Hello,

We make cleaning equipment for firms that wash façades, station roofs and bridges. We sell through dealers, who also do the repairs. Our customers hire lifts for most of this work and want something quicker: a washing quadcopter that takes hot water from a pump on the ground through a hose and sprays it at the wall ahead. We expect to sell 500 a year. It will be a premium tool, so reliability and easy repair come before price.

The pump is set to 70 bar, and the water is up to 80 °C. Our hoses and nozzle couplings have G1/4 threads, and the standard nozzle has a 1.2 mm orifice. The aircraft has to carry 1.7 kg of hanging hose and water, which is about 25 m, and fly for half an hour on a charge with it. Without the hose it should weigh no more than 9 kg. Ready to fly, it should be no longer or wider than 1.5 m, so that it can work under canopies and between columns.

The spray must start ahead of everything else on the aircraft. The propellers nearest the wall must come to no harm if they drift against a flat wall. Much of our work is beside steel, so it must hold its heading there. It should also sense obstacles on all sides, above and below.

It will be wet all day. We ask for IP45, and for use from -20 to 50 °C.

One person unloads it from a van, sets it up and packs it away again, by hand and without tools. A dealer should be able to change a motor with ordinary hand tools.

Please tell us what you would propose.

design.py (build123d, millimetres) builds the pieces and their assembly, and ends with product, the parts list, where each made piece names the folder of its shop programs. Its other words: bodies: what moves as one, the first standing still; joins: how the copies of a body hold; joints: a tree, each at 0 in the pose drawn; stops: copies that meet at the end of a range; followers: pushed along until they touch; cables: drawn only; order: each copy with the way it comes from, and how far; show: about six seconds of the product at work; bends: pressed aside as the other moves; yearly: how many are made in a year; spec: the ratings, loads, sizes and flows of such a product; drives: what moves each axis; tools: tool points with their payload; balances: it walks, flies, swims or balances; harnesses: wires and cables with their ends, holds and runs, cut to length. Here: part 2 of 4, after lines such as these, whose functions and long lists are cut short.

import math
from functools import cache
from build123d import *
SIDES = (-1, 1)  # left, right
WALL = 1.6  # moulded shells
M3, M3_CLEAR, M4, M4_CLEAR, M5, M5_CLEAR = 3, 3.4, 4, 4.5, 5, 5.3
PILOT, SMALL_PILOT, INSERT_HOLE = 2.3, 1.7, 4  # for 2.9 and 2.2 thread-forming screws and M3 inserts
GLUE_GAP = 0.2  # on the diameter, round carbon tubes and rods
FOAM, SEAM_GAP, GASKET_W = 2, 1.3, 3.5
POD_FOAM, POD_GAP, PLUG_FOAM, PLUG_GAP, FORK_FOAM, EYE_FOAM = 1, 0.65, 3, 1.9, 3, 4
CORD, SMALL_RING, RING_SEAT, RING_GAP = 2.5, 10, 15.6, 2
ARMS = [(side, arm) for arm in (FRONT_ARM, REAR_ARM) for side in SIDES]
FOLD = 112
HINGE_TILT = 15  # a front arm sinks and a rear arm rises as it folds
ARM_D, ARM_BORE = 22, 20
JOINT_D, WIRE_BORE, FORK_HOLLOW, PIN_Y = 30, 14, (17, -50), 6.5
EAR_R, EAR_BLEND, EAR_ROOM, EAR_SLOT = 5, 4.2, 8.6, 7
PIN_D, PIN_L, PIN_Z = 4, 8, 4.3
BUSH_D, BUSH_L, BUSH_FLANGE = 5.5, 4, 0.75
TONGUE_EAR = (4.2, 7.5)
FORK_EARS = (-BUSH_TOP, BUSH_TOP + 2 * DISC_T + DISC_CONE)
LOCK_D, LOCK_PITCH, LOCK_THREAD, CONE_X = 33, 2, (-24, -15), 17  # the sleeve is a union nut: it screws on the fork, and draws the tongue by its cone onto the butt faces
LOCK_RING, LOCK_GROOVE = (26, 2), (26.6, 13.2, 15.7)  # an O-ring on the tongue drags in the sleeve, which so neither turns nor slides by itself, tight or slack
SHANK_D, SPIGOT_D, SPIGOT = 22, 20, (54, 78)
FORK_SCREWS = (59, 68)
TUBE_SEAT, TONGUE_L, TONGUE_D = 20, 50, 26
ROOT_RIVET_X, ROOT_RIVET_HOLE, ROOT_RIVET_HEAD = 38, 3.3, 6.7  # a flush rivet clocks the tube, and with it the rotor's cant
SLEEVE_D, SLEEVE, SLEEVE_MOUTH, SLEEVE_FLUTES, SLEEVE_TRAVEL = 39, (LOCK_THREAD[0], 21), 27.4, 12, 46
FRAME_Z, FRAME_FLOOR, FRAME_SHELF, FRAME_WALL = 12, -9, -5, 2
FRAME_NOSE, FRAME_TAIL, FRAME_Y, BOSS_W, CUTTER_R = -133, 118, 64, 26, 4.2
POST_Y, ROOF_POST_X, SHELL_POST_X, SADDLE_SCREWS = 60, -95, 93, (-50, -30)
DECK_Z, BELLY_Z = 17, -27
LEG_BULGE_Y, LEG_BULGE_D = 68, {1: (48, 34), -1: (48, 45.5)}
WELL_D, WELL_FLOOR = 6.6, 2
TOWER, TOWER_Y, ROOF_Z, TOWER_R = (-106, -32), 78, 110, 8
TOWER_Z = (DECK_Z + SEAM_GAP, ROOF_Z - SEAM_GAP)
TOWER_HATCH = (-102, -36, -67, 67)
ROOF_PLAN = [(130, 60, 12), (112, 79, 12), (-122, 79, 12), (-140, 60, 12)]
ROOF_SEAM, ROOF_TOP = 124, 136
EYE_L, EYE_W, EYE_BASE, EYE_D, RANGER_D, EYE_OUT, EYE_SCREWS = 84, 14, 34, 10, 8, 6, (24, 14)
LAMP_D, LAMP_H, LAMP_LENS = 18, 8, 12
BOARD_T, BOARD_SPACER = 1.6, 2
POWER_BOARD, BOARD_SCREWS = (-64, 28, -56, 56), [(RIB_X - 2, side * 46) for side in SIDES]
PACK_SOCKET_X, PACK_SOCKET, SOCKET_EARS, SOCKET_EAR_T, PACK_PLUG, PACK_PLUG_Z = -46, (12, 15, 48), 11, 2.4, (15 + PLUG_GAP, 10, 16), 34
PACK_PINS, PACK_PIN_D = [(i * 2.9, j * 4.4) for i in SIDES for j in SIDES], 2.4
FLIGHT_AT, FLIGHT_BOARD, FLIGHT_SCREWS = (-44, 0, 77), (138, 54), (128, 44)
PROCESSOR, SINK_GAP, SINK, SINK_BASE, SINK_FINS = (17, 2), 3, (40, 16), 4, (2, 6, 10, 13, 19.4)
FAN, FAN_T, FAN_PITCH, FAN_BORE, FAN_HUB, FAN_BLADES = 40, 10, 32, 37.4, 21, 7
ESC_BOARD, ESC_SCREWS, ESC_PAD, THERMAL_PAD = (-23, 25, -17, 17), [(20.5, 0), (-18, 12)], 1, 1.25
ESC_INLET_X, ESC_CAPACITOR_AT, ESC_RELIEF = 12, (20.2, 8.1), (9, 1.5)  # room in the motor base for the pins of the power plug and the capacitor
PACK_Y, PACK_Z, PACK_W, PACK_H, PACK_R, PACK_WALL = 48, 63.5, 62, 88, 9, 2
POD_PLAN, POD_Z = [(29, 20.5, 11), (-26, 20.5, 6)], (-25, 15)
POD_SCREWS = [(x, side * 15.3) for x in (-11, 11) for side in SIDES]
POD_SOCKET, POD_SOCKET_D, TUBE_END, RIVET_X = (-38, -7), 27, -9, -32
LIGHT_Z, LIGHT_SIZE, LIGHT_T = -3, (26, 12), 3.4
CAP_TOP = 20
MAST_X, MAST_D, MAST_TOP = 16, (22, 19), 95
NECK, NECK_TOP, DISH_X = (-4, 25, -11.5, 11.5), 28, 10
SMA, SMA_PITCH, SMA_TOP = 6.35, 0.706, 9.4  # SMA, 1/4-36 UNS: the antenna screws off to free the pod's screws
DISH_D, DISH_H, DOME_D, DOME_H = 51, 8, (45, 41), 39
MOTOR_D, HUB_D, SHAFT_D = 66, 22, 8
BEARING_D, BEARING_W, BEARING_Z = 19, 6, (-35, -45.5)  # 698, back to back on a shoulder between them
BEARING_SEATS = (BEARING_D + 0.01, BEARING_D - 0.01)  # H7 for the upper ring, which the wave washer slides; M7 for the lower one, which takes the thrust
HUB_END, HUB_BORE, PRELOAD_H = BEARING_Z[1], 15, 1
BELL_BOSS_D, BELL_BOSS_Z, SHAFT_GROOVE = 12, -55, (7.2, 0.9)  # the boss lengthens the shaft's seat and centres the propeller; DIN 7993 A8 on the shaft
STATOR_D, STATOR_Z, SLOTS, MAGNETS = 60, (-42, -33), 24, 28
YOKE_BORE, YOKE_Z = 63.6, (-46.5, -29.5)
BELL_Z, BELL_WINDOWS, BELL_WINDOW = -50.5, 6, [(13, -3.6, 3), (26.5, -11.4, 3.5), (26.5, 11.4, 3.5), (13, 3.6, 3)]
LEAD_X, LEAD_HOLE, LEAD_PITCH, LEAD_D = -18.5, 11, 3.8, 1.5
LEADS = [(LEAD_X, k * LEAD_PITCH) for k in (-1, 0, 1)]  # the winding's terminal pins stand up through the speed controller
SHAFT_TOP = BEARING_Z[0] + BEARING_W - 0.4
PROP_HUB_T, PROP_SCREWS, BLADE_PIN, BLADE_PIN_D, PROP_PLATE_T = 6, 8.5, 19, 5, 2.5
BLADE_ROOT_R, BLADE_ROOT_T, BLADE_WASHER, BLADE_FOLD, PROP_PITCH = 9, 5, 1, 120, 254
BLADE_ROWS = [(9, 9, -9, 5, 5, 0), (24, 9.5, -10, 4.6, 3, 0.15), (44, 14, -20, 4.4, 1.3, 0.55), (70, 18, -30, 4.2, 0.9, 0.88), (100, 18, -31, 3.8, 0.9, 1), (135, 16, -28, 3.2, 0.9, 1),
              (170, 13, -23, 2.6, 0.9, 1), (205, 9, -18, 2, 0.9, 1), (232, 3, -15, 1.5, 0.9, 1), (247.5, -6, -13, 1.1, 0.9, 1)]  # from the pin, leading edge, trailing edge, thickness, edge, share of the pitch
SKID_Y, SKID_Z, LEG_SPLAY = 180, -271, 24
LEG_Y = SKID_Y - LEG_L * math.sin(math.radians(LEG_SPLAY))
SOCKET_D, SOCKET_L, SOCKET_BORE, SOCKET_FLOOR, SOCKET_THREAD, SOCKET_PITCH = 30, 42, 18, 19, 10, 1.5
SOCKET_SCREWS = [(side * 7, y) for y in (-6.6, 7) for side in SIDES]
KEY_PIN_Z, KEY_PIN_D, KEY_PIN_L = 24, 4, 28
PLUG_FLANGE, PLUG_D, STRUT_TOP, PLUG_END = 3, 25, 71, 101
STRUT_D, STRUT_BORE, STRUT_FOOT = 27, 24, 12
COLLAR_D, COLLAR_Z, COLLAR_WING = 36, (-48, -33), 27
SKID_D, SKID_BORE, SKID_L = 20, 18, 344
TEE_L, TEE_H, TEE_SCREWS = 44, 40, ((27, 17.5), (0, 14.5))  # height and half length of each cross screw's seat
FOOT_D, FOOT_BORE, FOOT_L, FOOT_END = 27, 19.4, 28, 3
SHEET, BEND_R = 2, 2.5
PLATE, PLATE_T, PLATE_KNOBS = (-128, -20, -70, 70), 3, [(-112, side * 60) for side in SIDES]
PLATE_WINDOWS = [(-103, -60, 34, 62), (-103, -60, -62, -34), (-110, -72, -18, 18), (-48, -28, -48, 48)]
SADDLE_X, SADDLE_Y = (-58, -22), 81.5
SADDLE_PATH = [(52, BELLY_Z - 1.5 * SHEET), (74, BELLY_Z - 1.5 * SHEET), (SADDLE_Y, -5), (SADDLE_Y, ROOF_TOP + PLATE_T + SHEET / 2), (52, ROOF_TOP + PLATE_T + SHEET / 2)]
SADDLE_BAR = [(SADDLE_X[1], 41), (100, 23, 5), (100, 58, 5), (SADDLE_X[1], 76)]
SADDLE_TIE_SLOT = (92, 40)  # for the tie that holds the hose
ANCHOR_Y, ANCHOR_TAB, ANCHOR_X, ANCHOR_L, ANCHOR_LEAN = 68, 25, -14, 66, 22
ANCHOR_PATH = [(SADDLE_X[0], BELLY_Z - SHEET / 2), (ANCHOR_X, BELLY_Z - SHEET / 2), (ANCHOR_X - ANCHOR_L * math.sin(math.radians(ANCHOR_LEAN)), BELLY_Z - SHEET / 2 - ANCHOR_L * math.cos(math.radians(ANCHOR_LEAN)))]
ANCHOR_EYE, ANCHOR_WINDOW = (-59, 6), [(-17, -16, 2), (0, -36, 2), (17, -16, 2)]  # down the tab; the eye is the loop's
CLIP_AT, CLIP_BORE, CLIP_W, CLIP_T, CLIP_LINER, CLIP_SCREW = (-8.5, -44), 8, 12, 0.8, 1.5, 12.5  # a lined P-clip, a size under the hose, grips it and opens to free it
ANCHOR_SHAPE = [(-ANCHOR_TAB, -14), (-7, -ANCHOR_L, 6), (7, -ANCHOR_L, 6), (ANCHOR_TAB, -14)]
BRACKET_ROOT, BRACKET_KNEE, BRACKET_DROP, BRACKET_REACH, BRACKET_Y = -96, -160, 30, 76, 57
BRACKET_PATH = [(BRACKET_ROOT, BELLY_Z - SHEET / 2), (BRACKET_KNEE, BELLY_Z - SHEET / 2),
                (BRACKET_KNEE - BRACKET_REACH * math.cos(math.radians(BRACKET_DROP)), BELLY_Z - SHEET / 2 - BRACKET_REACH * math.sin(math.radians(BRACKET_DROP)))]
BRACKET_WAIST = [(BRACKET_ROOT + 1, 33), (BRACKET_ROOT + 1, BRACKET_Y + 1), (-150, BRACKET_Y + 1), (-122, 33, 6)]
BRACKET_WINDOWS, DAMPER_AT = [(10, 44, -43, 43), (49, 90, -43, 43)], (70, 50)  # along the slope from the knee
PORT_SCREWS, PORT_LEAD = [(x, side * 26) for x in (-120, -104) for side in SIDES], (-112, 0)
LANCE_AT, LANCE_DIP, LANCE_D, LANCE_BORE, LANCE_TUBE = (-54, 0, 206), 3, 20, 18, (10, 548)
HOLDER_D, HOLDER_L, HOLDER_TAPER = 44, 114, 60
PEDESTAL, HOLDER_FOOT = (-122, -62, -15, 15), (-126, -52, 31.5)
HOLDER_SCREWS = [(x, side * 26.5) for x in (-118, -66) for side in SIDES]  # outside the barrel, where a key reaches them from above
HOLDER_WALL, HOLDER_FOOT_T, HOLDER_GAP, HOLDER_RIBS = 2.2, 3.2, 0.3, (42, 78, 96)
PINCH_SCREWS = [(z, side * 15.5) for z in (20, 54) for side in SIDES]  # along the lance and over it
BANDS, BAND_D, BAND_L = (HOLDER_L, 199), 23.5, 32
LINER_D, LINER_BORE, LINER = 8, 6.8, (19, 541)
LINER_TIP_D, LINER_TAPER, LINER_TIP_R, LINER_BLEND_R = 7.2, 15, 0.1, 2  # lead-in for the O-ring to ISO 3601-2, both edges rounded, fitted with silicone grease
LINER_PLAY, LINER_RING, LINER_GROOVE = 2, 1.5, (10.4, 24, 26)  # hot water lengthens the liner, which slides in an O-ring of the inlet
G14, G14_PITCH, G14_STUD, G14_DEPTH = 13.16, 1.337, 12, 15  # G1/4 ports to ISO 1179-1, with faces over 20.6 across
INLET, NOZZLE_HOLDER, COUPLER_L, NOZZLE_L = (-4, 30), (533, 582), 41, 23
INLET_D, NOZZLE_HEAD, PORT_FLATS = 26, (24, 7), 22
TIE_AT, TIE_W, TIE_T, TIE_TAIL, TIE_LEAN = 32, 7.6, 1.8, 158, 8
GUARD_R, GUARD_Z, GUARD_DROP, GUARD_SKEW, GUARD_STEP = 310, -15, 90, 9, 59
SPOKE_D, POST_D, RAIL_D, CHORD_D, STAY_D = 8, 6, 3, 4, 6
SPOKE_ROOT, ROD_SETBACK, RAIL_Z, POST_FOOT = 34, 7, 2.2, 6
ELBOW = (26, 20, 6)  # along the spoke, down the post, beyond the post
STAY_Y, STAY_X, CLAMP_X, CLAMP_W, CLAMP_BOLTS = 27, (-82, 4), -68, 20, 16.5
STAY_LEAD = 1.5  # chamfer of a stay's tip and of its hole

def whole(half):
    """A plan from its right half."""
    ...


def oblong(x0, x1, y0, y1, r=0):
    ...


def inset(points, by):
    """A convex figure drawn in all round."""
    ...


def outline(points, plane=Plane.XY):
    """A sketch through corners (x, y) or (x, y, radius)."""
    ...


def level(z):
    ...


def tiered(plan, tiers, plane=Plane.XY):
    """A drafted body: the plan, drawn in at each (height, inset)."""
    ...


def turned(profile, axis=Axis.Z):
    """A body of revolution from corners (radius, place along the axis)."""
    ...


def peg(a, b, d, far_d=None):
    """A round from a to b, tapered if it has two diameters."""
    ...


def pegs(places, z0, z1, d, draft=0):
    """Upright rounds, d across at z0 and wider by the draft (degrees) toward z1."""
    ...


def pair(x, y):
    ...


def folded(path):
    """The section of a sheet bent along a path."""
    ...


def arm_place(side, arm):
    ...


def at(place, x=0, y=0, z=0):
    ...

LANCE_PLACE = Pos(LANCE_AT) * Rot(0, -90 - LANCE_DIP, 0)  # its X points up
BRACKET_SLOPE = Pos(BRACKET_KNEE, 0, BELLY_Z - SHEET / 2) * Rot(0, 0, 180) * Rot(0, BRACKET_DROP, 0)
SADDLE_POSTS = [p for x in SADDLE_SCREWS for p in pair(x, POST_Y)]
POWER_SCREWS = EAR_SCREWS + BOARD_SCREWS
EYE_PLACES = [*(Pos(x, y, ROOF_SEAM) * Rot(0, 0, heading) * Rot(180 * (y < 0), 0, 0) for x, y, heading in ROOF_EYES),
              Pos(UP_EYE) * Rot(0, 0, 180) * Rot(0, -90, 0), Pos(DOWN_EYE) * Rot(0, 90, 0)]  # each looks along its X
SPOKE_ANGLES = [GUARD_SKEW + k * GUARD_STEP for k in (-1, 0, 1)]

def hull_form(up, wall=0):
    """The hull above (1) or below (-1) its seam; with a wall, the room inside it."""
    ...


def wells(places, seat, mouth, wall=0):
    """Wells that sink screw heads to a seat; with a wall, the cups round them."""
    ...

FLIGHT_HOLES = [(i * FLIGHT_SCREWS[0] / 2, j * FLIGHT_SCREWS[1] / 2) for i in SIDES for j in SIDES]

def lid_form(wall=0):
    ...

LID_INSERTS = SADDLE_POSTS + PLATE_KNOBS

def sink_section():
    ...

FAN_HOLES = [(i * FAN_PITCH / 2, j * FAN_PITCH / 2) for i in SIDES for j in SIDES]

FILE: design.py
SINK_HOLES = [(side * FAN_PITCH / 2, 0) for side in SIDES]


def make_heat_sink():
    with BuildPart() as sink:
        extrude(outline(sink_section(), Plane.XZ), SINK[0] / 2, both=True)
        add(pegs(FAN_HOLES + SINK_HOLES, 0, SINK_BASE, M3), mode=Mode.SUBTRACT)
    return sink.part


POWER_PLAN = oblong(*POWER_BOARD, 3)
FLIGHT_PLAN = oblong(-FLIGHT_BOARD[0] / 2, FLIGHT_BOARD[0] / 2, -FLIGHT_BOARD[1] / 2, FLIGHT_BOARD[1] / 2, 3)
ESC_NOTCH = (4, 11.2)  # half width and floor of the notches round the pod's screw columns
ESC_PLAN = whole([(ESC_BOARD[1], 11, 2), (20, ESC_BOARD[3], 2),
                  *(p for x in (POD_SCREWS[2][0], POD_SCREWS[0][0]) for p in ((x + ESC_NOTCH[0], ESC_BOARD[3], 0.5), (x + ESC_NOTCH[0], ESC_NOTCH[1], 3), (x - ESC_NOTCH[0], ESC_NOTCH[1], 3), (x - ESC_NOTCH[0], ESC_BOARD[3], 0.5))),
                  (ESC_BOARD[0], ESC_BOARD[3], 3)])


def bare_board(plan, *holes):
    with BuildPart() as board:
        extrude(outline(plan), BOARD_T)
        for places, d in holes:
            add(pegs(places, 0, BOARD_T, d), mode=Mode.SUBTRACT)
    return board.part


def make_power_board():
    return bare_board(POWER_PLAN, (POWER_SCREWS, 3.2), ([(PACK_SOCKET_X + x, side * PACK_Y + y) for side in SIDES for x, y in PACK_PINS], PACK_PIN_D))


def make_flight_board():
    return bare_board(FLIGHT_PLAN, (FLIGHT_HOLES + SINK_HOLES, 3.2))


def make_speed_controller():
    return bare_board(ESC_PLAN, (ESC_SCREWS, 2.2), (LEADS, LEAD_D + 0.1))


def make_thermal_pad():
    wing = POD_SCREWS[2][0] - ESC_NOTCH[0]
    with BuildPart() as pad:
        extrude(outline(whole([(wing, ESC_BOARD[3], 2), (-wing, ESC_BOARD[3], 2), (-wing, ESC_NOTCH[1], 2), (LEAD_X + LEAD_HOLE / 2, ESC_NOTCH[1], 2)])), THERMAL_PAD)
    return pad.part


# Seals, at their free thickness

def gasket(outside, inside, thickness):
    with BuildPart() as ring:
        extrude(outline(outside), thickness)
        extrude(outline(inside), thickness, mode=Mode.SUBTRACT)
    return ring.part


def seam_gasket(shell, breaks, near):
    """The stretch of a seam's gasket that lies nearest to a point; breaks: the places and widths of what crosses the seam."""
    rim = shell.faces().sort_by(Axis.Z)[0]
    with BuildPart() as strip:
        with BuildSketch() as flat:
            add(rim)
            offset(amount=-GASKET_W, mode=Mode.SUBTRACT)
            for place, width in breaks:
                add(outline([at(place, x, y)[:2] for x, y, _ in oblong(-20, 20, -width / 2, width / 2)]), mode=Mode.SUBTRACT)
        extrude(flat.faces().sort_by_distance((*near, 0))[0], FOAM, dir=(0, 0, 1))
    return strip.part


def hull_gasket(near):
    return seam_gasket(hull_form(1), [(arm_place(*arm) * Pos(LOCK_THREAD[0], 0), SHANK_D) for arm in ARMS], near)


def make_bow_gasket():
    return hull_gasket((FRAME_NOSE, 0))


def make_stern_gasket():
    return hull_gasket((FRAME_TAIL, 0))


def make_flank_gasket():
    return hull_gasket((0, FRAME_Y))


def roof_gasket(corner):
    return seam_gasket(lid_form(), [(place, EYE_L) for place in EYE_PLACES[:4]], ROOF_PLAN[corner][:2])


def make_front_roof_gasket():
    return roof_gasket(2)


def make_rear_roof_gasket():
    return roof_gasket(1)


def make_tower_gasket():
    return gasket(inset(oblong(*TOWER_HATCH, 1), TOWER[0] - TOWER_HATCH[0]), oblong(*TOWER_HATCH, 3), FOAM)


def make_nose_gasket():
    rim = oblong(-TOWER_Y, TOWER_Y, *TOWER_Z, TOWER_R)
    return gasket(rim, inset(rim, GASKET_W), FOAM)


def make_plug_gasket():
    window = inset(oblong(-PACK_PLUG[1] / 2, PACK_PLUG[1] / 2, -PACK_PLUG[2] / 2, PACK_PLUG[2] / 2, 0.5), -1)
    return gasket(inset(window, -5), window, PLUG_FOAM)


def make_pod_gasket():
    return gasket(inset(whole(POD_PLAN), 0.5), inset(whole(POD_PLAN), 2.3), POD_FOAM)


def make_fork_gasket():
    return tube(JOINT_D, SHANK_D, FORK_FOAM)


def make_lamp_gasket():
    return tube(LAMP_D, LAMP_LENS, FOAM)


def make_leg_gasket():
    """Stuck on the belly's floor, and stretched round the slanting leg socket."""
    splay, grip = math.radians(LEG_SPLAY), SOCKET_D / 2 - 0.6
    with BuildPart() as collar:
        with BuildSketch():
            Circle(LEG_BULGE_D[-1][1] / 2 - WALL - 0.1)
            with Locations((0, LEG_Y - LEG_BULGE_Y - (BELLY_Z + WALL + FOAM / 2 + FRAME_Z) * math.tan(splay))):
                Ellipse(grip, grip / math.cos(splay), mode=Mode.SUBTRACT)
        extrude(amount=FOAM)
    return collar.part


def make_camera_gasket():
    with BuildPart() as pad:
        with BuildSketch():
            RectangleRounded(EYE_L, EYE_W + 0.4, 1)
            for x, d in ((0, RANGER_D), (EYE_SCREWS[1], 5), (EYE_BASE, EYE_D)):
                with Locations((-x, 0), (x, 0)):
                    Circle(d / 2, mode=Mode.SUBTRACT)
        extrude(amount=EYE_FOAM)
    return pad.part


# Folds

FORK_PROFILE = [(SPIGOT_D / 2 - 0.55, -SPIGOT[1]), (SPIGOT_D / 2 - 0.02, 0.5 - SPIGOT[1]), (SPIGOT_D / 2 - 0.02, -SPIGOT[0]), (SHANK_D / 2, -SPIGOT[0]), (SHANK_D / 2, LOCK_THREAD[0]),
                (LOCK_D / 2, LOCK_THREAD[0]), (LOCK_D / 2, LOCK_THREAD[1]), (JOINT_D / 2, LOCK_THREAD[1] + (LOCK_D - JOINT_D) / 2), (JOINT_D / 2, EAR_R)]
FORK_BORE = [(WIRE_BORE / 2, -SPIGOT[1]), (WIRE_BORE / 2, FORK_HOLLOW[1] - 0.18 * (FORK_HOLLOW[0] - WIRE_BORE)), (FORK_HOLLOW[0] / 2, FORK_HOLLOW[1]), (FORK_HOLLOW[0] / 2, EAR_R)]


def on_cone(d):
    """The corner at which the tongue's 45 degree cone has this diameter."""
    return d / 2, CONE_X + (JOINT_D - d) / 2


TONGUE_PROFILE = [(JOINT_D / 2, -EAR_R), on_cone(JOINT_D), on_cone(TONGUE_D), (TONGUE_D / 2, TONGUE_L - 1), (TONGUE_D / 2 - 0.8, TONGUE_L)]
TONGUE_BORE = [(0, -EAR_R), (0, EAR_SLOT - 1 - 0.18 * WIRE_BORE), (WIRE_BORE / 2, EAR_SLOT - 1),  # the drill stops in the slot, and leaves the ears whole
               (WIRE_BORE / 2, TUBE_SEAT - 2), (ARM_BORE / 2 - 1, TUBE_SEAT), ((ARM_D + GLUE_GAP) / 2, TUBE_SEAT), ((ARM_D + GLUE_GAP) / 2, TONGUE_L - 0.5), (ARM_D / 2 + 0.5, TONGUE_L)]


def knuckle(ears):
    """The plan of the fork, with or without its ear: butt face, ear, and the mitre on which the folded arm stops."""
    reach, turn = 30, math.radians(FOLD / 2)
    with BuildSketch() as plan:
        Polygon((0, -reach), (0, PIN_Y), (-reach * math.sin(turn), PIN_Y + reach * math.cos(turn)), (-3 * reach, reach), (-3 * reach, -reach), align=None)
        with Locations((0, PIN_Y)):
            Circle(EAR_R if ears else EAR_ROOM, mode=Mode.ADD if ears else Mode.SUBTRACT)
        if ears:
            fillet([v for v in plan.vertices() if abs((Vector(v) - Vector(0, PIN_Y)).length - EAR_R) < 0.01 and v.X < 0.01], EAR_BLEND)
    return plan.sketch


def fork_screw_way(side):
    return Vector(0, -1, 0).rotate(Axis.X, -side * HINGE_TILT)


def fork(side):
    with BuildPart() as part:
        add(turned(FORK_PROFILE + FORK_BORE[::-1], Axis.X))
        extrude(knuckle(True), LOCK_D, both=True, mode=Mode.INTERSECT)
        extrude(outline(oblong(-EAR_SLOT, EAR_SLOT, *FORK_EARS), Plane.XZ), LOCK_D, both=True, mode=Mode.SUBTRACT)
        add(pegs([(0, PIN_Y)], -JOINT_D, JOINT_D, PIN_D), mode=Mode.SUBTRACT)
        add([peg((-s, 0, 0), Vector(-s, 0, 0) + fork_screw_way(side) * SPIGOT_D, M3) for s in FORK_SCREWS], mode=Mode.SUBTRACT)
    return part.part


def make_left_fork():
    return fork(-1)


def make_right_fork():
    return fork(1)


ROOT_RIVET_PLACE = Pos(ROOT_RIVET_X, -TONGUE_D / 2) * Rot(90, 0, 0)
ROOT_RIVET_SINK = (ROOT_RIVET_HEAD - ROOT_RIVET_HOLE) / 2 * math.tan(math.radians(30))


def make_tongue():
    with BuildPart() as tongue:
        extrude(knuckle(True).mirror(Plane.YZ), TONGUE_EAR[1], both=True)
        extrude(knuckle(False).mirror(Plane.YZ), JOINT_D, both=True)
        add(turned(TONGUE_PROFILE + TONGUE_BORE[::-1], Axis.X), mode=Mode.INTERSECT)
        Box(2 * EAR_SLOT, LOCK_D, 2 * TONGUE_EAR[0], mode=Mode.SUBTRACT)
        add(pegs([(0, PIN_Y)], -JOINT_D, JOINT_D, BUSH_D), mode=Mode.SUBTRACT)
        add(turned(oblong(LOCK_GROOVE[0] / 2, JOINT_D, *LOCK_GROOVE[1:]), Axis.X), mode=Mode.SUBTRACT)
        with Locations(ROOT_RIVET_PLACE):
            CounterSinkHole(ROOT_RIVET_HOLE / 2, ROOT_RIVET_HEAD / 2, 4, 120)
    return tongue.part


SLEEVE_PLAY, SLEEVE_THREAD, LOCK_CORE = 0.15, (SLEEVE[0], LOCK_THREAD[1] + 2 * LOCK_PITCH), LOCK_D - 1.08 * LOCK_PITCH
SLEEVE_BORE = [*((LOCK_D / 2, x) for x in SLEEVE_THREAD), (LOCK_CORE / 2, SLEEVE_THREAD[1]), (LOCK_CORE / 2, SLEEVE_THREAD[1] + 2), ((JOINT_D + SLEEVE_PLAY) / 2, SLEEVE_THREAD[1] + 3),
               on_cone(JOINT_D + SLEEVE_PLAY), on_cone(SLEEVE_MOUTH), (SLEEVE_MOUTH / 2, SLEEVE[1])]


def make_lock_sleeve(bore=SLEEVE_BORE):
    r = SLEEVE_D / 2
    with BuildPart() as sleeve:
        add(turned([(r, SLEEVE[0]), (r - 0.2, -11), (r - 0.7, -10), (r - 1.1, 14), (r - 3.5, SLEEVE[1])] + bore[::-1], Axis.X))
        add([Rot(360 / SLEEVE_FLUTES * (k + 0.5), 0, 0) * peg((-6, r + 1.4, 0), (SLEEVE[1], r + 0.8, 0), 6) for k in range(SLEEVE_FLUTES)], mode=Mode.SUBTRACT)
    return sleeve.part


# Pods

def pod_room(less=0):
    return tiered(whole(POD_PLAN), [(POD_Z[0], 1.7 - less), (0, 2.6 - less), (POD_Z[1], 2.45 - less)])


def light_window(x, more=0):
    with BuildSketch(Plane.YZ.offset(x)) as window:
        with Locations((0, LIGHT_Z)):
            SlotOverall(LIGHT_SIZE[0] + more, LIGHT_SIZE[1] + more, rotation=90)
    return window.sketch


def pod_bore():
    return turned([(0, POD_SOCKET[0]), (ARM_D / 2 + 0.9, POD_SOCKET[0]), (ARM_D / 2 + 0.36, POD_SOCKET[0] + 0.6), ((ARM_D + GLUE_GAP) / 2, TUBE_END), (ARM_BORE / 2 + 0.3, TUBE_END), (ARM_BORE / 2 + 0.2, POD_SOCKET[1]), (0, POD_SOCKET[1])], Axis.X)


POD_RIMS = (POD_Z[0] + POD_GAP, POD_Z[1] - POD_GAP)


def make_motor_pod(drilled=True):
    with BuildPart() as pod:
        add(tiered(whole(POD_PLAN), [(POD_RIMS[0], 0), (POD_RIMS[1], 0.9)]))
        add(pod_room(), mode=Mode.SUBTRACT)
        for x, y in POD_SCREWS:
            side = math.copysign(1, y)
            add(tiered([(x - 3.4, side * 19.3), (x - 3.4, y - side * 3.4, 3.2), (x + 3.4, y - side * 3.4, 3.2), (x + 3.4, side * 19.3)], [(POD_RIMS[0], 0.25), (0, 0), (POD_RIMS[1], 0.15)]))
        add(pegs(POD_SCREWS, *POD_Z, 5.8))  # the screws clamp on these, not on the gaskets
        add(turned([(0, POD_SOCKET[0]), (POD_SOCKET_D / 2, POD_SOCKET[0]), (POD_SOCKET_D / 2 + 0.3, POD_PLAN[1][0] + 1.5), (POD_SOCKET_D / 2 - 0.4, POD_SOCKET[1]), (0, POD_SOCKET[1])], Axis.X))
        add([pod_bore(), *(p for z in POD_Z for p in pegs(POD_SCREWS, 0, z, 3.3, 0.55))], mode=Mode.SUBTRACT)
        extrude(light_window(POD_PLAN[0][0], 0.2), -4, mode=Mode.SUBTRACT)
        if drilled:
            add(pegs([(RIVET_X, 0)], 0, POD_SOCKET_D, 3.1), mode=Mode.SUBTRACT)
    return pod.part


def cap_form(front, wall=0):
    with BuildPart() as form:
        add(tiered(whole(POD_PLAN), [(POD_Z[1] - wall, 0.9 + wall), (CAP_TOP - wall, 1 + wall)] if wall else [(POD_Z[1], 0.9), (CAP_TOP - 0.8, 1), (CAP_TOP, 1.8)]))
        if front:
            foot = CAP_TOP - 1.3 - wall
            add(Pos(MAST_X, 0) * turned([(0, foot), (MAST_D[0] / 2 - wall - 0.7 * bool(wall), foot), (MAST_D[1] / 2 - wall, MAST_TOP - wall, 3 - wall), (0, MAST_TOP - wall)]))
        else:
            add(tiered(oblong(*NECK, 8), [(CAP_TOP - 1 - wall, wall), (NECK_TOP - wall, 0.3 + wall)]))
    return form.part


def pod_cap(front):
    with BuildPart() as cap:
        add(cap_form(front))
        add(cap_form(front, WALL), mode=Mode.SUBTRACT)
        add(pegs(POD_SCREWS, POD_Z[1], CAP_TOP - 1, 6.6, 1))
        add(pegs(POD_SCREWS, CAP_TOP, POD_Z[1], M3_CLEAR, 0.6), mode=Mode.SUBTRACT)
        if not front:
            add(pegs([(DISH_X, 0)], NECK_TOP - WALL, NECK_TOP, SMA + 0.25), mode=Mode.SUBTRACT)
    return cap.part


def make_mast_cap():
    return pod_cap(True)


def make_neck_cap():
    return pod_cap(False)


def make_antenna_dish():
    r, seat = DISH_D / 2, DOME_D[0] / 2 + 0.3
    return turned([(RING_SEAT / 2, 0), (r - 3, 0), (r - 0.1, 3), (r, DISH_H), (seat + 0.1, DISH_H), (seat, 4), (seat - 1.6, 4), (seat - 2, RING_GAP), (RING_SEAT / 2, RING_GAP)])


def dome_form(wall=0):
    return turned([(0, -wall), (DOME_D[0] / 2 - wall, -wall), (DOME_D[1] / 2 - wall, DOME_H - 2 - wall, 4 - wall), (0, DOME_H - 2 - wall)])


def make_antenna_dome():
    with BuildPart() as dome:
        add(dome_form())
        add(dome_form(WALL), mode=Mode.SUBTRACT)
    return dome.part


# Motors and propellers

BASE_PROFILE = [(HUB_D / 2 - 0.5, HUB_END), (HUB_D / 2 - 0.02, HUB_END + 0.5), (HUB_D / 2 - 0.02, STATOR_Z[1]), (12.2, STATOR_Z[1]), (12.2, -30.2), (23, -30.2), (25.2, -28),
                (MOTOR_D / 2, -28), (MOTOR_D / 2, -26.5), (MOTOR_D / 2 - 1.5, POD_Z[0])]
BASE_BORE = [(BEARING_D / 2 + 0.3, HUB_END), (BEARING_SEATS[1] / 2, HUB_END + 0.3), (BEARING_SEATS[1] / 2, HUB_END + BEARING_W), (HUB_BORE / 2, HUB_END + BEARING_W),
             (HUB_BORE / 2, BEARING_Z[0] - PRELOAD_H), (BEARING_SEATS[0] / 2, BEARING_Z[0] - PRELOAD_H), (BEARING_SEATS[0] / 2, POD_Z[0] - 0.3), (BEARING_D / 2 + 0.3, POD_Z[0])]
BELL_PROFILE = [(BELL_BOSS_D / 2 - 0.4, BELL_BOSS_Z), (BELL_BOSS_D / 2 - 0.02, BELL_BOSS_Z + 0.4), (BELL_BOSS_D / 2 - 0.02, BELL_Z), (MOTOR_D / 2 - 3, BELL_Z), (MOTOR_D / 2, BELL_Z + 2.5), (MOTOR_D / 2, YOKE_Z[0]),
                (YOKE_BORE / 2 - 0.02, YOKE_Z[0]), (YOKE_BORE / 2 - 0.02, YOKE_Z[0] + 2.7), (YOKE_BORE / 2 - 0.3, YOKE_Z[0] + 3)]
BELL_BORE = [(SHAFT_D / 2, BELL_BOSS_Z), (SHAFT_D / 2, YOKE_Z[0]), (YOKE_BORE / 2 - 1.4, YOKE_Z[0]), (YOKE_BORE / 2 - 1.4, YOKE_Z[0] + 3)]
SHAFT_PROFILE = [(SHAFT_D / 2 - 0.5, BELL_BOSS_Z - 2.4), (SHAFT_D / 2 - 0.03, BELL_BOSS_Z - 1.9), (SHAFT_D / 2 - 0.03, BELL_BOSS_Z - 0.2), (SHAFT_D / 2 + 0.015, BELL_BOSS_Z), (SHAFT_D / 2 + 0.015, YOKE_Z[0]), (5.2, YOKE_Z[0]),
                 (5.2, BEARING_Z[1]), (SHAFT_D / 2, BEARING_Z[1]), (SHAFT_D / 2, SHAFT_TOP - 0.3), (SHAFT_D / 2 - 0.3, SHAFT_TOP)]
ESC_RELIEFS = [(ESC_INLET_X, 0), ESC_CAPACITOR_AT]
SPACER = (10.4, SHAFT_D + 0.1, BEARING_Z[0] - BEARING_Z[1] - BEARING_W)


def make_motor_base():
    with BuildPart() as base:
        add(turned(BASE_PROFILE + BASE_BORE[::-1]))
        for places, d in ((POD_SCREWS, M3), (ESC_SCREWS, 2), ([(LEAD_X, 0)], LEAD_HOLE)):
            add(pegs(places, POD_Z[0], STATOR_Z[1], d), mode=Mode.SUBTRACT)
        d, deep = ESC_RELIEF
        add([Pos(x, y, POD_Z[0]) * turned([(0, 0), (d / 2, 0), (d / 2, -deep), (0, -deep - 0.3 * d)]) for x, y in ESC_RELIEFS], mode=Mode.SUBTRACT)
    return base.part


def make_motor_bell():
    with BuildPart() as bell:
        add(turned(BELL_PROFILE + BELL_BORE[::-1]))
        for k in range(BELL_WINDOWS):
            extrude(outline(BELL_WINDOW, level(BELL_Z).rotated((0, 0, 360 / BELL_WINDOWS * k))), YOKE_Z[0] - BELL_Z, mode=Mode.SUBTRACT)
        add(pegs(pair(0, PROP_SCREWS), BELL_Z, YOKE_Z[0], M3), mode=Mode.SUBTRACT)
    return bell.part


def make_motor_shaft():
    with BuildPart() as shaft:
        add(turned([(0, SHAFT_PROFILE[0][1]), *SHAFT_PROFILE, (M4 / 2, SHAFT_TOP), (M4 / 2, SHAFT_TOP - 8.5), (1.65, SHAFT_TOP - 8.5), (1.65, SHAFT_TOP - 11), (0, SHAFT_TOP - 12)]))
        add(turned(oblong(SHAFT_GROOVE[0] / 2, SHAFT_D, BELL_BOSS_Z - SHAFT_GROOVE[1], BELL_BOSS_Z)), mode=Mode.SUBTRACT)
    return shaft.part


def tube(d, bore, length):
    with BuildPart() as part:
        with BuildSketch():
            Circle(d / 2)
            if bore:
                Circle(bore / 2, mode=Mode.SUBTRACT)
        extrude(amount=length)
    return part.part


def make_bearing_spacer():
    return tube(*SPACER)


PROP_HUB_PLAN = whole([(BLADE_PIN + 7, 6, 6), (0, 16, 12), (-BLADE_PIN - 7, 6, 6)])
BLADE_PINS = [(side * BLADE_PIN, 0) for side in SIDES]


def make_propeller_hub():
    with BuildPart() as hub:
        extrude(outline(PROP_HUB_PLAN), PROP_HUB_T)
        for places, d in (([(0, 0)], BELL_BOSS_D), (BLADE_PINS, BLADE_PIN_D), (pair(0, PROP_SCREWS), M3_CLEAR)):
            add(pegs(places, 0, PROP_HUB_T, d), mode=Mode.SUBTRACT)
    return hub.part


def make_hub_plate():
    """Ties the two pivots together, so that each carries its blade's pull in double shear."""
    with BuildPart() as plate:
        with BuildSketch():
            SlotCenterToCenter(2 * BLADE_PIN, 11)
            with Locations(*BLADE_PINS):
                Circle(BLADE_PIN_D / 2, mode=Mode.SUBTRACT)
        extrude(amount=PROP_PLATE_T)
    return plate.part


def blade_slope(row):
    return row[5] * PROP_PITCH / (2 * math.pi * (row[0] + BLADE_PIN))


def blade(hand):
    """A blade that lifts when it turns anticlockwise (1) or clockwise (-1), seen from above."""
    with BuildPart() as part:
        for row in BLADE_ROWS:
            x, lead, trail, thick, edge, _ = row
            with BuildSketch(Plane.YZ.offset(x)):
                with BuildLine():
                    skins = [[(hand * (y := lead + (trail - lead) * t), y * blade_slope(row) + math.copysign(edge / 2, share) + share * swell * (thick - edge))
                              for t, swell in ((0, 0), (0.1, 0.62), (0.33, 1), (0.66, 0.68), (1, 0))] for share in (0.85, -0.15)]
                    for skin in skins:
                        Spline(skin)
                    for end in (0, -1):
                        Line(skins[0][end], skins[1][end])
                make_face()
        loft()
        with BuildSketch():
            Circle(BLADE_ROOT_R)
            Rectangle(BLADE_ROWS[0][0], 2 * BLADE_ROOT_R, align=(Align.MIN, Align.CENTER))
            Circle(BLADE_PIN_D / 2 + 0.1, mode=Mode.SUBTRACT)
        extrude(amount=BLADE_ROOT_T / 2, both=True)
    return part.part


def make_ccw_blade():
    return blade(1)


def make_cw_blade():
    return blade(-1)


# Legs

SOCKET_TOP = 8
SOCKET_PROFILE = [(SOCKET_D / 2 - 1, -SOCKET_L), (SOCKET_D / 2, 1 - SOCKET_L), (SOCKET_D / 2, SOCKET_TOP)]
SOCKET_HOLE = [(SOCKET_BORE / 2 + 0.5, -SOCKET_L), (SOCKET_BORE / 2, 0.5 - SOCKET_L), (SOCKET_BORE / 2, -SOCKET_FLOOR)]
SOCKET_RELIEF = (SOCKET_D - 2.4, SOCKET_THREAD - SOCKET_L, 3)  # diameter, start, width

PLUG_PROFILE = [(STRUT_BORE / 2 - 0.6, -PLUG_END), ((STRUT_BORE - GLUE_GAP) / 2, 0.6 - PLUG_END), ((STRUT_BORE - GLUE_GAP) / 2, -STRUT_TOP), (PLUG_D / 2, -STRUT_TOP), (PLUG_D / 2, -SOCKET_L - PLUG_FLANGE), (14, -SOCKET_L - PLUG_FLANGE),
                (14, -SOCKET_L), (SOCKET_BORE / 2 - 0.03, -SOCKET_L), (SOCKET_BORE / 2 - 0.03, -SOCKET_FLOOR - 1.6), (SOCKET_BORE / 2 - 0.6, -SOCKET_FLOOR - 1)]
PLUG_BORE = [(10, -PLUG_END), (10, -SOCKET_L - 10), (6.5, -SOCKET_L - 7.9), (6.5, -SOCKET_FLOOR - 1)]
KEY_TAPER = 0.1  # the slot's flanks wedge on the spring pin as the flange seats
KEY_SLOT = [(side * (KEY_PIN_D / 2 + z * KEY_TAPER), z - KEY_PIN_Z, r) for side in SIDES for z, r in ((-3.5, 1.6), (8, 0))[::side]]


def make_leg_socket():
    seat = Rot(-LEG_SPLAY, 0, 0)
    with BuildPart() as socket:
        add(turned([*SOCKET_PROFILE, (0, SOCKET_TOP), (0, -SOCKET_FLOOR), *SOCKET_HOLE[::-1]]))
        add(Pos(0, 0, SOCKET_RELIEF[1]) * tube(SOCKET_D + 1, *SOCKET_RELIEF[::2]), mode=Mode.SUBTRACT)
        split(bisect_by=Plane(seat), keep=Keep.BOTTOM)
        for d, depth in ((M4, 8.2), (3.3, 10)):
            add([seat * p for p in pegs(SOCKET_SCREWS, 0, -depth, d)], mode=Mode.SUBTRACT)
        add(peg((-SOCKET_D, 0, -KEY_PIN_Z), (SOCKET_D, 0, -KEY_PIN_Z), KEY_PIN_D), mode=Mode.SUBTRACT)
    return socket.part


def make_leg_plug():
    with BuildPart() as plug:
        add(turned(PLUG_PROFILE + PLUG_BORE[::-1]))
        extrude(outline(KEY_SLOT, Plane.YZ), SOCKET_D, both=True, mode=Mode.SUBTRACT)
    return plug.part


COLLAR_BORE = [(PLUG_D / 2 + 0.2, COLLAR_Z[0]), (PLUG_D / 2 + 0.2, -SOCKET_L - PLUG_FLANGE), (SOCKET_D / 2 + 0.2, -SOCKET_L - PLUG_FLANGE), (SOCKET_D / 2 + 0.2, -SOCKET_L),
               (SOCKET_D / 2, -SOCKET_L), (SOCKET_D / 2, COLLAR_Z[1])]


def make_leg_collar(bore=COLLAR_BORE):
    with BuildPart() as collar:
        add(turned([(0, COLLAR_Z[0]), (COLLAR_D / 2 - 0.3, COLLAR_Z[0], 2), (COLLAR_D / 2, COLLAR_Z[1]), (0, COLLAR_Z[1])]))
        add(tiered(oblong(-COLLAR_WING, COLLAR_WING, -1.9, 1.9, 1.6), [(COLLAR_Z[1], 0), (COLLAR_Z[0] + 2.5, 0.3)]))
        add(turned([(0, COLLAR_Z[0]), *bore, (0, COLLAR_Z[1])]), mode=Mode.SUBTRACT)
    return collar.part


def skid_bore(side):
    return peg((0, 0, 0), (side * TEE_L / 2, 0, 0), SKID_D + GLUE_GAP, SKID_D + 0.62)


def strut_bore():
    return turned([(0, 0), (8, 0), (9, STRUT_FOOT), ((STRUT_D + GLUE_GAP) / 2, STRUT_FOOT), (STRUT_D / 2 + 0.36, TEE_H), (0, TEE_H)])


def make_skid_tee():
    stem, barrel = STRUT_D / 2 + 2.5, SKID_D / 2 + 2.8
    with BuildPart() as tee:
        add(turned([(0, -TEE_L / 2), (barrel, -TEE_L / 2, 1), (barrel, TEE_L / 2, 1), (0, TEE_L / 2)], Axis.X))
        add(turned([(0, 0), (barrel - 1, 0), (stem, STRUT_FOOT - 1), (stem, TEE_H, 1), (0, TEE_H)]))
        add([peg((0, side * half, z), (0, 0, z), 7.5, 9) for z, half in TEE_SCREWS for side in SIDES])
        add([strut_bore(), *(skid_bore(side) for side in SIDES)], mode=Mode.SUBTRACT)
        add([peg((0, -half, z), (0, half, z), M3_CLEAR) for z, half in TEE_SCREWS], mode=Mode.SUBTRACT)
    return tee.part


def make_skid_foot():
    with BuildPart() as foot:
        add(turned([(0, 0), (FOOT_BORE / 2, 0), (FOOT_BORE / 2, FOOT_END - FOOT_L + 1), (SKID_D / 2 + 0.5, FOOT_END - FOOT_L), (FOOT_D / 2, FOOT_END - FOOT_L), (FOOT_D / 2 - 0.3, FOOT_END, 3), (0, FOOT_END)]))
    return foot.part


def make_camera_bracket():
    with BuildPart() as bracket:
        extrude(outline(folded(BRACKET_PATH), Plane.XZ), BRACKET_Y, both=True)
        for side in SIDES:
            extrude(outline([(x, side * y, *r) for x, y, *r in BRACKET_WAIST], level(BELLY_Z)), -SHEET, mode=Mode.SUBTRACT)
        for window in BRACKET_WINDOWS:
            extrude(outline(oblong(*window, 5), Plane(BRACKET_SLOPE)), SHEET, both=True, mode=Mode.SUBTRACT)
        add(pegs(PORT_SCREWS, BELLY_Z, BELLY_Z - SHEET, M3_CLEAR) + pegs([PORT_LEAD], BELLY_Z, BELLY_Z - SHEET, RING_SEAT), mode=Mode.SUBTRACT)
        add([BRACKET_SLOPE * p for p in pegs(pair(*DAMPER_AT), -SHEET, SHEET, 5)], mode=Mode.SUBTRACT)
    return bracket.part


# Washing kit

def saddle(side):
    with BuildPart() as part:
        extrude(outline(folded([(side * y, z) for y, z in SADDLE_PATH]), Plane.YZ.offset(SADDLE_X[0])), SADDLE_X[1] - SADDLE_X[0])
        with BuildSketch(Plane.XZ.offset(-side * SADDLE_Y)):
            add(outline(SADDLE_BAR))
            with Locations(SADDLE_TIE_SLOT):
                SlotOverall(8, 3, rotation=90, mode=Mode.SUBTRACT)
        extrude(amount=SHEET / 2, both=True)
        add(pegs([(x, side * POST_Y) for x in SADDLE_SCREWS], SADDLE_PATH[0][1] - SHEET, SADDLE_PATH[-1][1] + SHEET, M3_CLEAR + 0.4), mode=Mode.SUBTRACT)
    return part.part


def make_left_saddle():
    return saddle(-1)


def make_right_saddle():
    return saddle(1)


ANCHOR_PLACE = Pos(ANCHOR_X, 0, BELLY_Z - SHEET / 2) * Rot(0, ANCHOR_LEAN, 0)
ANCHOR_FACE = ANCHOR_PLACE * Plane.YZ.location


def make_hose_anchor():
    with BuildPart() as anchor:
        extrude(outline(folded([*ANCHOR_PATH[:2], at(ANCHOR_PLACE, z=ANCHOR_SHAPE[0][1])[::2]]), Plane.XZ), ANCHOR_TAB, both=True)
        extrude(outline(oblong(*SADDLE_X, -ANCHOR_Y, ANCHOR_Y, 3), level(BELLY_Z)), -SHEET)
        with BuildSketch(Plane(ANCHOR_FACE)):
            add(outline(ANCHOR_SHAPE))
            add(outline(ANCHOR_WINDOW), mode=Mode.SUBTRACT)
            for place, d in (((0, ANCHOR_EYE[0]), ANCHOR_EYE[1]), ((CLIP_AT[0] + CLIP_SCREW, CLIP_AT[1]), M5_CLEAR)):
                with Locations(place):
                    Circle(d / 2, mode=Mode.SUBTRACT)
        extrude(amount=SHEET / 2, both=True)
        add(pegs(SADDLE_POSTS, BELLY_Z, BELLY_Z - SHEET, M3_CLEAR), mode=Mode.SUBTRACT)
        add(pegs([(SADDLE_SCREWS[0], 0)], BELLY_Z, BELLY_Z - SHEET, 7), mode=Mode.SUBTRACT)  # room for the stub of the belly's sprue
    return anchor.part


def make_holder_plate():
    with BuildPart() as plate:
        extrude(outline(oblong(*PLATE, 8)), PLATE_T)
        for window in PLATE_WINDOWS:
            extrude(outline(oblong(*window, 5)), PLATE_T, mode=Mode.SUBTRACT)
        add(pegs(LID_INSERTS, 0, PLATE_T, M3_CLEAR) + pegs(HOLDER_SCREWS, 0, PLATE_T, M3), mode=Mode.SUBTRACT)
    return plate.part


PLATE_TOP = ROOF_TOP + PLATE_T
PINCH_PLACE = LANCE_PLACE * Plane.ZX.location
PINCH_WELLS = (PINCH_SCREWS, HOLDER_GAP / 2 + WELL_FLOOR, HOLDER_D / 2)


def holder_form(wall=0):
    r = HOLDER_D / 2 - wall
    barrel = LANCE_PLACE * turned([(0, wall - 0.5), (r, wall + 0.6, 5 - wall), (r, HOLDER_TAPER, 60), (15 - wall, HOLDER_L - wall, 3 - wall), (0, HOLDER_L - wall)])
    with BuildPart() as form:
        add([barrel, tiered(oblong(*PEDESTAL, 12), [(PLATE_TOP - wall, wall), (LANCE_AT[2] - 8, 2 + wall)])])
    return form.part


def holder_half(side):
    """A half shell whose end walls and ribs grip the lance; the right half has the screws' wells, the left one their bosses."""
    across = lambda solids: [PINCH_PLACE * s for s in solids]
    out = side * HOLDER_D / 2
    with BuildPart() as ribs:
        for z in HOLDER_RIBS:
            extrude(outline([(-side, z - 0.62), (-side, z + 0.62), (out, z + 0.85), (out, z - 0.85)], Plane(LANCE_PLACE * Plane.YZ.location)), HOLDER_L, both=True)
    bosses = wells(*PINCH_WELLS, 1.3) if side > 0 else pegs(PINCH_SCREWS, 0, out, 5.6, 0.6)
    with BuildPart() as half:
        add(holder_form())
        loft([outline(oblong(HOLDER_FOOT[0] + y / 50, HOLDER_FOOT[1] - y / 50, PLATE_TOP, PLATE_TOP + HOLDER_FOOT_T + (HOLDER_SCREWS[1][1] - y) / 100), Plane.XZ.offset(-side * y))
              for y in (0, HOLDER_FOOT[2])], ruled=True)
        add(holder_form(HOLDER_WALL).cut(ribs.part, *across(bosses)), mode=Mode.SUBTRACT)
        add(LANCE_PLACE * peg((0, 0, -1), (0, 0, HOLDER_L + 1), LANCE_D), mode=Mode.SUBTRACT)
        add(LANCE_PLACE * Pos(0, 0, TIE_AT - TIE_W / 2 - 0.5) * tube(HOLDER_D + 1, HOLDER_D - 0.6, TIE_W + 1), mode=Mode.SUBTRACT)  # groove and window for the tie
        with Locations(LANCE_PLACE * Pos(1.5 - HOLDER_D / 2, 0, TIE_AT)):
            Box(7.5, HOLDER_D, TIE_W + 1.4, mode=Mode.SUBTRACT)
        add(across(wells(*PINCH_WELLS) + pegs(PINCH_SCREWS, 0, PINCH_WELLS[1], M3_CLEAR) if side > 0 else pegs(PINCH_SCREWS, -12.5, 0, PILOT - 0.1, 0.5)), mode=Mode.SUBTRACT)
        add(pegs(HOLDER_SCREWS, PLATE_TOP, PLATE_TOP + HOLDER_FOOT_T + 1, M3_CLEAR + 0.4), mode=Mode.SUBTRACT)
        split(bisect_by=Plane((0, side * HOLDER_GAP / 2, 0), z_dir=(0, side, 0)))
    return half.part


def make_left_holder():
    return holder_half(-1)


def make_right_holder():
    return holder_half(1)


BAND_PROFILE = [(BAND_D / 2, 0), (BAND_D / 2, BAND_L - 0.6), (BAND_D / 2 - 0.6, BAND_L)]
BAND_BORE = [((LANCE_D + GLUE_GAP) / 2, z) for z in (0, BAND_L)]
FITTING_R, G14_CORE = (LANCE_BORE - GLUE_GAP) / 2, 11.8
INLET_PROFILE = [(INLET_D / 2 - 0.5, INLET[0]), (INLET_D / 2, INLET[0] + 0.5), (INLET_D / 2, 0), (LANCE_D / 2, 0), (LANCE_D / 2, LANCE_TUBE[0]), (FITTING_R, LANCE_TUBE[0]), (FITTING_R, INLET[1] - 1), (FITTING_R - 1, INLET[1])]
NOZZLE_NECK = NOZZLE_HOLDER[1] - NOZZLE_HEAD[1]
NOZZLE_HOLDER_PROFILE = [(FITTING_R - 1, NOZZLE_HOLDER[0]), (FITTING_R, NOZZLE_HOLDER[0] + 1), (FITTING_R, NOZZLE_NECK), (NOZZLE_HEAD[0] / 2, NOZZLE_NECK),
                         (NOZZLE_HEAD[0] / 2, NOZZLE_HOLDER[1] - 0.5), (NOZZLE_HEAD[0] / 2 - 0.5, NOZZLE_HOLDER[1])]
INLET_FLOORS, NOZZLE_FLOORS = (INLET[0] + G14_DEPTH + 3, LINER[0] - LINER_PLAY), (LINER[1] + 3, LINER[1])  # of the port and of the liner's socket
LINER_SOCKET = LINER_D + 0.1
INLET_FUNNEL = [(LINER_SOCKET / 2, INLET[1] - 2.5), (LINER_SOCKET / 2 + 2.5, INLET[1])]
LINER_L, LINER_LEAD = LINER[1] - LINER[0], (LINER_D - LINER_TIP_D) / 2 / math.tan(math.radians(LINER_TAPER))
LINER_PROFILE = [(LINER_BORE / 2, 0), (LINER_TIP_D / 2, 0, LINER_TIP_R), (LINER_D / 2, LINER_LEAD, LINER_BLEND_R), (LINER_D / 2, LINER_L), (LINER_BORE / 2, LINER_L)]


def make_lance_band():
    return turned(BAND_PROFILE + BAND_BORE[::-1])


def water_fitting(profile, port, tail, floors):
    """A G1/4 port with spanner flats at one end, and a socket for the liner at the other."""
    inward = math.copysign(1, tail - port)
    with BuildPart() as fitting:
        add(turned([(0, profile[0][1]), *profile, (0, profile[-1][1])]))
        extrude(outline(oblong(-INLET_D, INLET_D, -PORT_FLATS / 2, PORT_FLATS / 2), level(port)), tail - port, mode=Mode.INTERSECT)
        for d, z0, z1 in ((G14, port, port + inward * G14_DEPTH), (G14_CORE, port, floors[0]), (LINER_BORE, port, tail), (LINER_SOCKET, floors[1], tail)):
            add(pegs([(0, 0)], z0, z1, d), mode=Mode.SUBTRACT)
    return fitting.part


def make_lance_inlet():
    with BuildPart() as inlet:
        add(water_fitting(INLET_PROFILE, *INLET, INLET_FLOORS))
        add([*pegs([(0, 0)], *LINER_GROOVE[1:], LINER_GROOVE[0]), turned([*INLET_FUNNEL, (0, INLET[1])])], mode=Mode.SUBTRACT)
    return inlet.part


def make_nozzle_holder():
    return water_fitting(NOZZLE_HOLDER_PROFILE, *NOZZLE_HOLDER[::-1], NOZZLE_FLOORS)


def make_lance_liner():
    return turned(LINER_PROFILE)


def guard_hub(hand):
    with BuildPart() as hub:
        extrude(outline(whole([(POD_PLAN[0][0] + 4.5, STAY_Y, 17), (-16, STAY_Y)]), level(POD_Z[0])), 16)
        add([peg((-16, y, GUARD_Z), (STAY_X[1] + 3, y, GUARD_Z), STAY_D + 5) for _, y in pair(0, STAY_Y)])
        add([Rot(0, 0, hand * a) * peg((20, 0, GUARD_Z), (SPOKE_ROOT + 18, 0, GUARD_Z), SPOKE_D + 6) for a in SPOKE_ANGLES])
        extrude(outline(whole([(POD_PLAN[0][0] + 0.2, POD_PLAN[0][1] + 0.2, POD_PLAN[0][2]), (-20, POD_PLAN[0][1] + 0.2)]), level(POD_Z[0])), 30, mode=Mode.SUBTRACT)
        add([peg((-16, y, GUARD_Z), (STAY_X[1], y, GUARD_Z), STAY_D + GLUE_GAP) for _, y in pair(0, STAY_Y)], mode=Mode.SUBTRACT)
        add([Rot(0, 0, hand * a) * peg((SPOKE_ROOT, 0, GUARD_Z), (GUARD_R, 0, GUARD_Z), SPOKE_D + GLUE_GAP) for a in SPOKE_ANGLES], mode=Mode.SUBTRACT)
    return hub.part


def make_left_guard_hub():
    return guard_hub(1)


def make_right_guard_hub():
    return guard_hub(-1)


CLAMP_GAP, CLAMP_EAR, KNOB_SEAT = 0.4, 2.8, STAY_Y + STAY_D / 2 + 2.5
STAY_L, STAY_HOLE = STAY_X[1] - STAY_X[0], CLAMP_X - STAY_X[0]
STAY_PROFILE = [(STAY_D / 2 - STAY_LEAD, 0), (STAY_D / 2, STAY_LEAD), (STAY_D / 2, STAY_L)]


def make_guard_stay():
    """The clamp's thumb screw goes into the cross hole, and so pins the guard to the arm."""
    with BuildPart() as stay:
        add(turned([(0, 0), *STAY_PROFILE, (0, STAY_L)]))
        add(peg((0, -STAY_D, STAY_HOLE), (0, STAY_D, STAY_HOLE), M3), mode=Mode.SUBTRACT)
    return stay.part


def make_guard_clamp():
    with BuildPart() as clamp:
        half = [(CLAMP_BOLTS + 4.5, -CLAMP_GAP), (CLAMP_BOLTS + 4.5, GUARD_Z + 5.5, 1.5), (KNOB_SEAT, GUARD_Z + 5.5, 2), (KNOB_SEAT, GUARD_Z - 5.5, 2), (STAY_Y - 5, GUARD_Z - 5.5, 3), (10, GUARD_Z, 5)]
        extrude(outline([*half, *((-y, *rest) for y, *rest in reversed(half))], Plane.YZ), CLAMP_W / 2, both=True)
        add([peg((-CLAMP_W, y, z), (CLAMP_W, y, z), d) for y, z, d in ((0, 0, ARM_D), (-STAY_Y, GUARD_Z, STAY_D + 0.3), (STAY_Y, GUARD_Z, STAY_D + 0.3))], mode=Mode.SUBTRACT)
        add(pegs(pair(0, CLAMP_BOLTS), 0, -8, PILOT) + [peg((0, side * STAY_Y, GUARD_Z), (0, side * KNOB_SEAT, GUARD_Z), M3_CLEAR + 0.2) for side in SIDES], mode=Mode.SUBTRACT)
        add([peg((CLAMP_W / 2 - STAY_LEAD, y, GUARD_Z), (CLAMP_W / 2, y, GUARD_Z), STAY_D + 0.3, STAY_D + 2 * STAY_LEAD) for _, y in pair(0, STAY_Y)], mode=Mode.SUBTRACT)
    return clamp.part


def make_clamp_cap():
    with BuildPart() as cap:
        with BuildSketch(Plane.YZ):
            Circle(ARM_D / 2 + 2.5)
            RectangleRounded(2 * CLAMP_BOLTS + 9, 2 * (CLAMP_GAP + CLAMP_EAR), 1)
            Circle(ARM_D / 2, mode=Mode.SUBTRACT)
        extrude(amount=CLAMP_W / 2, both=True)
        split(bisect_by=level(CLAMP_GAP))
        add(pegs(pair(0, CLAMP_BOLTS), 0, ARM_D, M3_CLEAR), mode=Mode.SUBTRACT)
    return cap.part


def elbow_bores():
    spoke_r, post_r = (SPOKE_D + GLUE_GAP) / 2, (POST_D + GLUE_GAP) / 2
    return [turned([(0, -ELBOW[0]), (spoke_r + 0.18, -ELBOW[0]), (spoke_r, -ROD_SETBACK), (3.5, -ROD_SETBACK), (3.3, ELBOW[2] - 2, 1), (0, ELBOW[2] - 2)], Axis.X),
            turned([(0, -ELBOW[1]), (post_r + 0.13, -ELBOW[1]), (post_r, -ROD_SETBACK), (2.4, -ROD_SETBACK), (2.2, 0), (0, 0)])]


def make_guard_elbow():
    with BuildPart() as elbow:
        add(turned([(0, -ELBOW[0]), (SPOKE_D / 2 + 1.7, -ELBOW[0]), (SPOKE_D / 2 + 1.8, ELBOW[2], 3), (0, ELBOW[2])], Axis.X))
        add(pegs([(0, 0)], 0, -ELBOW[1], POST_D + 3.4))
        extrude(outline([(0, 0), (2 - ELBOW[0], 0), (0, -ELBOW[1])], Plane.XZ), 1, both=True)
        add(elbow_bores(), mode=Mode.SUBTRACT)
    return elbow.part


CORNER_PLAN = whole([(5, 3, 3), (-7, 18, 3), (-17, 11, 3)])


def corner_hollows():
    """Grooves for the rails, which are laid in from below, and the cores between them."""
    with BuildPart() as hollows:
        for steps, d in ((1, RAIL_D), (2, CHORD_D)):
            r = d / 2 + 0.05
            for side in SIDES:
                extrude(outline([(-r - 0.1, 0), (r + 0.1, 0), (r - 0.03, RAIL_Z + r, r - 0.1), (0.03 - r, RAIL_Z + r, r - 0.1)],
                                Plane.YZ.rotated((0, 0, side * (90 + steps * GUARD_STEP / 2))).offset(ROD_SETBACK + 2.5)), 14)
        add(pegs([(-2, 0)], POST_FOOT - 2, 0, 9.5, 2) + pegs([(-12.5, 0)], POST_FOOT - 2, 0, 5, 2))
    return hollows.part


def make_guard_corner():
    with BuildPart() as corner:
        add(tiered(CORNER_PLAN, [(0, 0), (POST_FOOT, 0.3)]))
        add(pegs([(0, 0)], POST_FOOT + 12, POST_FOOT - 1, POST_D + 3, 0.6))
        add([corner_hollows(), *pegs([(0, 0)], POST_FOOT, POST_FOOT + 12, POST_D + GLUE_GAP, 0.6)], mode=Mode.SUBTRACT)
    return corner.part


# Bought pieces

def screw(d, length, head, key):
    """A screw whose head has the corners (radius, height) and a hexagon socket."""
    top = head[-1][1]
    with BuildPart() as part:
        add(turned([(0, -length), (0.38 * d, -length), (d / 2, 0.12 * d - length), (d / 2, min(head[0][1], 0) if top else d / 2 - head[0][0]), *head, (0, top)]))
        with BuildSketch(level(top)):
            RegularPolygon(key / 2, 6, major_radius=False)
        extrude(amount=-0.4 * d, mode=Mode.SUBTRACT)
    return part.part


def cap_screw(d, length):
    across, key = {2: (3.8, 1.5), 3: (5.5, 2.5), 4: (7, 3)}[d]
    return screw(d, length, [(across / 2, 0), (across / 2, 0.9 * d), (0.45 * across, d)], key)


def button_screw(d, length):
    return screw(d, length, [(0.95 * d, 0), (0.95 * d, 0.08 * d), (0.87 * d, 0.22 * d), (0.42 * d, 0.55 * d)], (d + 1) / 2)


def sunk_screw(d, length):
    return screw(d, length, [(1.12 * d, 0)], (d + 1) / 2)


def tapping_screw(d, length):
    with BuildPart() as part:
        add(turned([(0, -length), (0.1 * d, -length), (d / 2, 0.8 * d - length), (d / 2, 0), (0.95 * d, 0), (0.95 * d, 0.48 * d), (0.62 * d, 0.83 * d), (0, 0.83 * d)]))
        with Locations(*[Location((0, 0, d), (0, 0, turn)) for turn in (0, 90)]):
            Box(d, d / 5, d, mode=Mode.SUBTRACT)
    return part.part


def plain_nut(d, across, high):
    with BuildPart() as nut:
        with BuildSketch():
            RegularPolygon(across / 2, 6, major_radius=False)
            Circle(d / 2, mode=Mode.SUBTRACT)
        extrude(amount=high)
    return nut.part


def locking_nut(d):
    across, high = {3: (5.5, 2.8), 4: (7, 3.2), 5: (8, 4.7)}[d]
    with BuildPart() as nut:
        add([plain_nut(d, across, high), tube(across - 0.4, d, d + 1)])
    return nut.part


LATCH_SHOULDER, PIVOT_SHOULDER, NUT_WASHER = 10, 16, 1.6


def shoulder_screw(length):
    r = BLADE_PIN_D / 2 - 0.01
    with BuildPart() as part:
        add(turned([(0, -8), (1.6, -8), (2, -7.6), (2, -2), (1.5, -2), (1.5, 0), (r, 0), (r, length), (4.5, length), (4.5, length + 4, 0.4), (0, length + 4)]))
        with BuildSketch(level(length + 4)):
            RegularPolygon(1.25, 6, major_radius=False)
        extrude(amount=-2, mode=Mode.SUBTRACT)
    return part.part


def make_thumb_screw(length=8):
    with BuildPart() as part:
        add(turned([(0, -length), (1.2, -length), (M3 / 2, 0.3 - length), (M3 / 2, 0), (3, 0), (3, 5), (6, 5), (6, 7.5), (0, 7.5)]))  # DIN 464
        with PolarLocations(6.2, 18):
            Cylinder(0.6, 16, mode=Mode.SUBTRACT)
    return part.part


def make_blind_rivet():
    head = POD_SOCKET_D / 2 + 0.2
    return turned([(0.9, 7.5), (2.1, 7.5), (2.1, 9.75), (1.5, 9.75), (1.5, head), (3, head), (2.2, head + 0.9), (0.9, head + 0.9)])


def make_root_rivet():
    r, grip = ROOT_RIVET_HOLE / 2 - 0.05, (TONGUE_D - ARM_BORE) / 2 + 0.25
    return turned([(1, -grip - 2.5), (2.2, -grip - 2.5), (2.2, -grip), (r, -grip), (r, -ROOT_RIVET_SINK), (ROOT_RIVET_HEAD / 2 - 0.05, 0), (1, 0)])
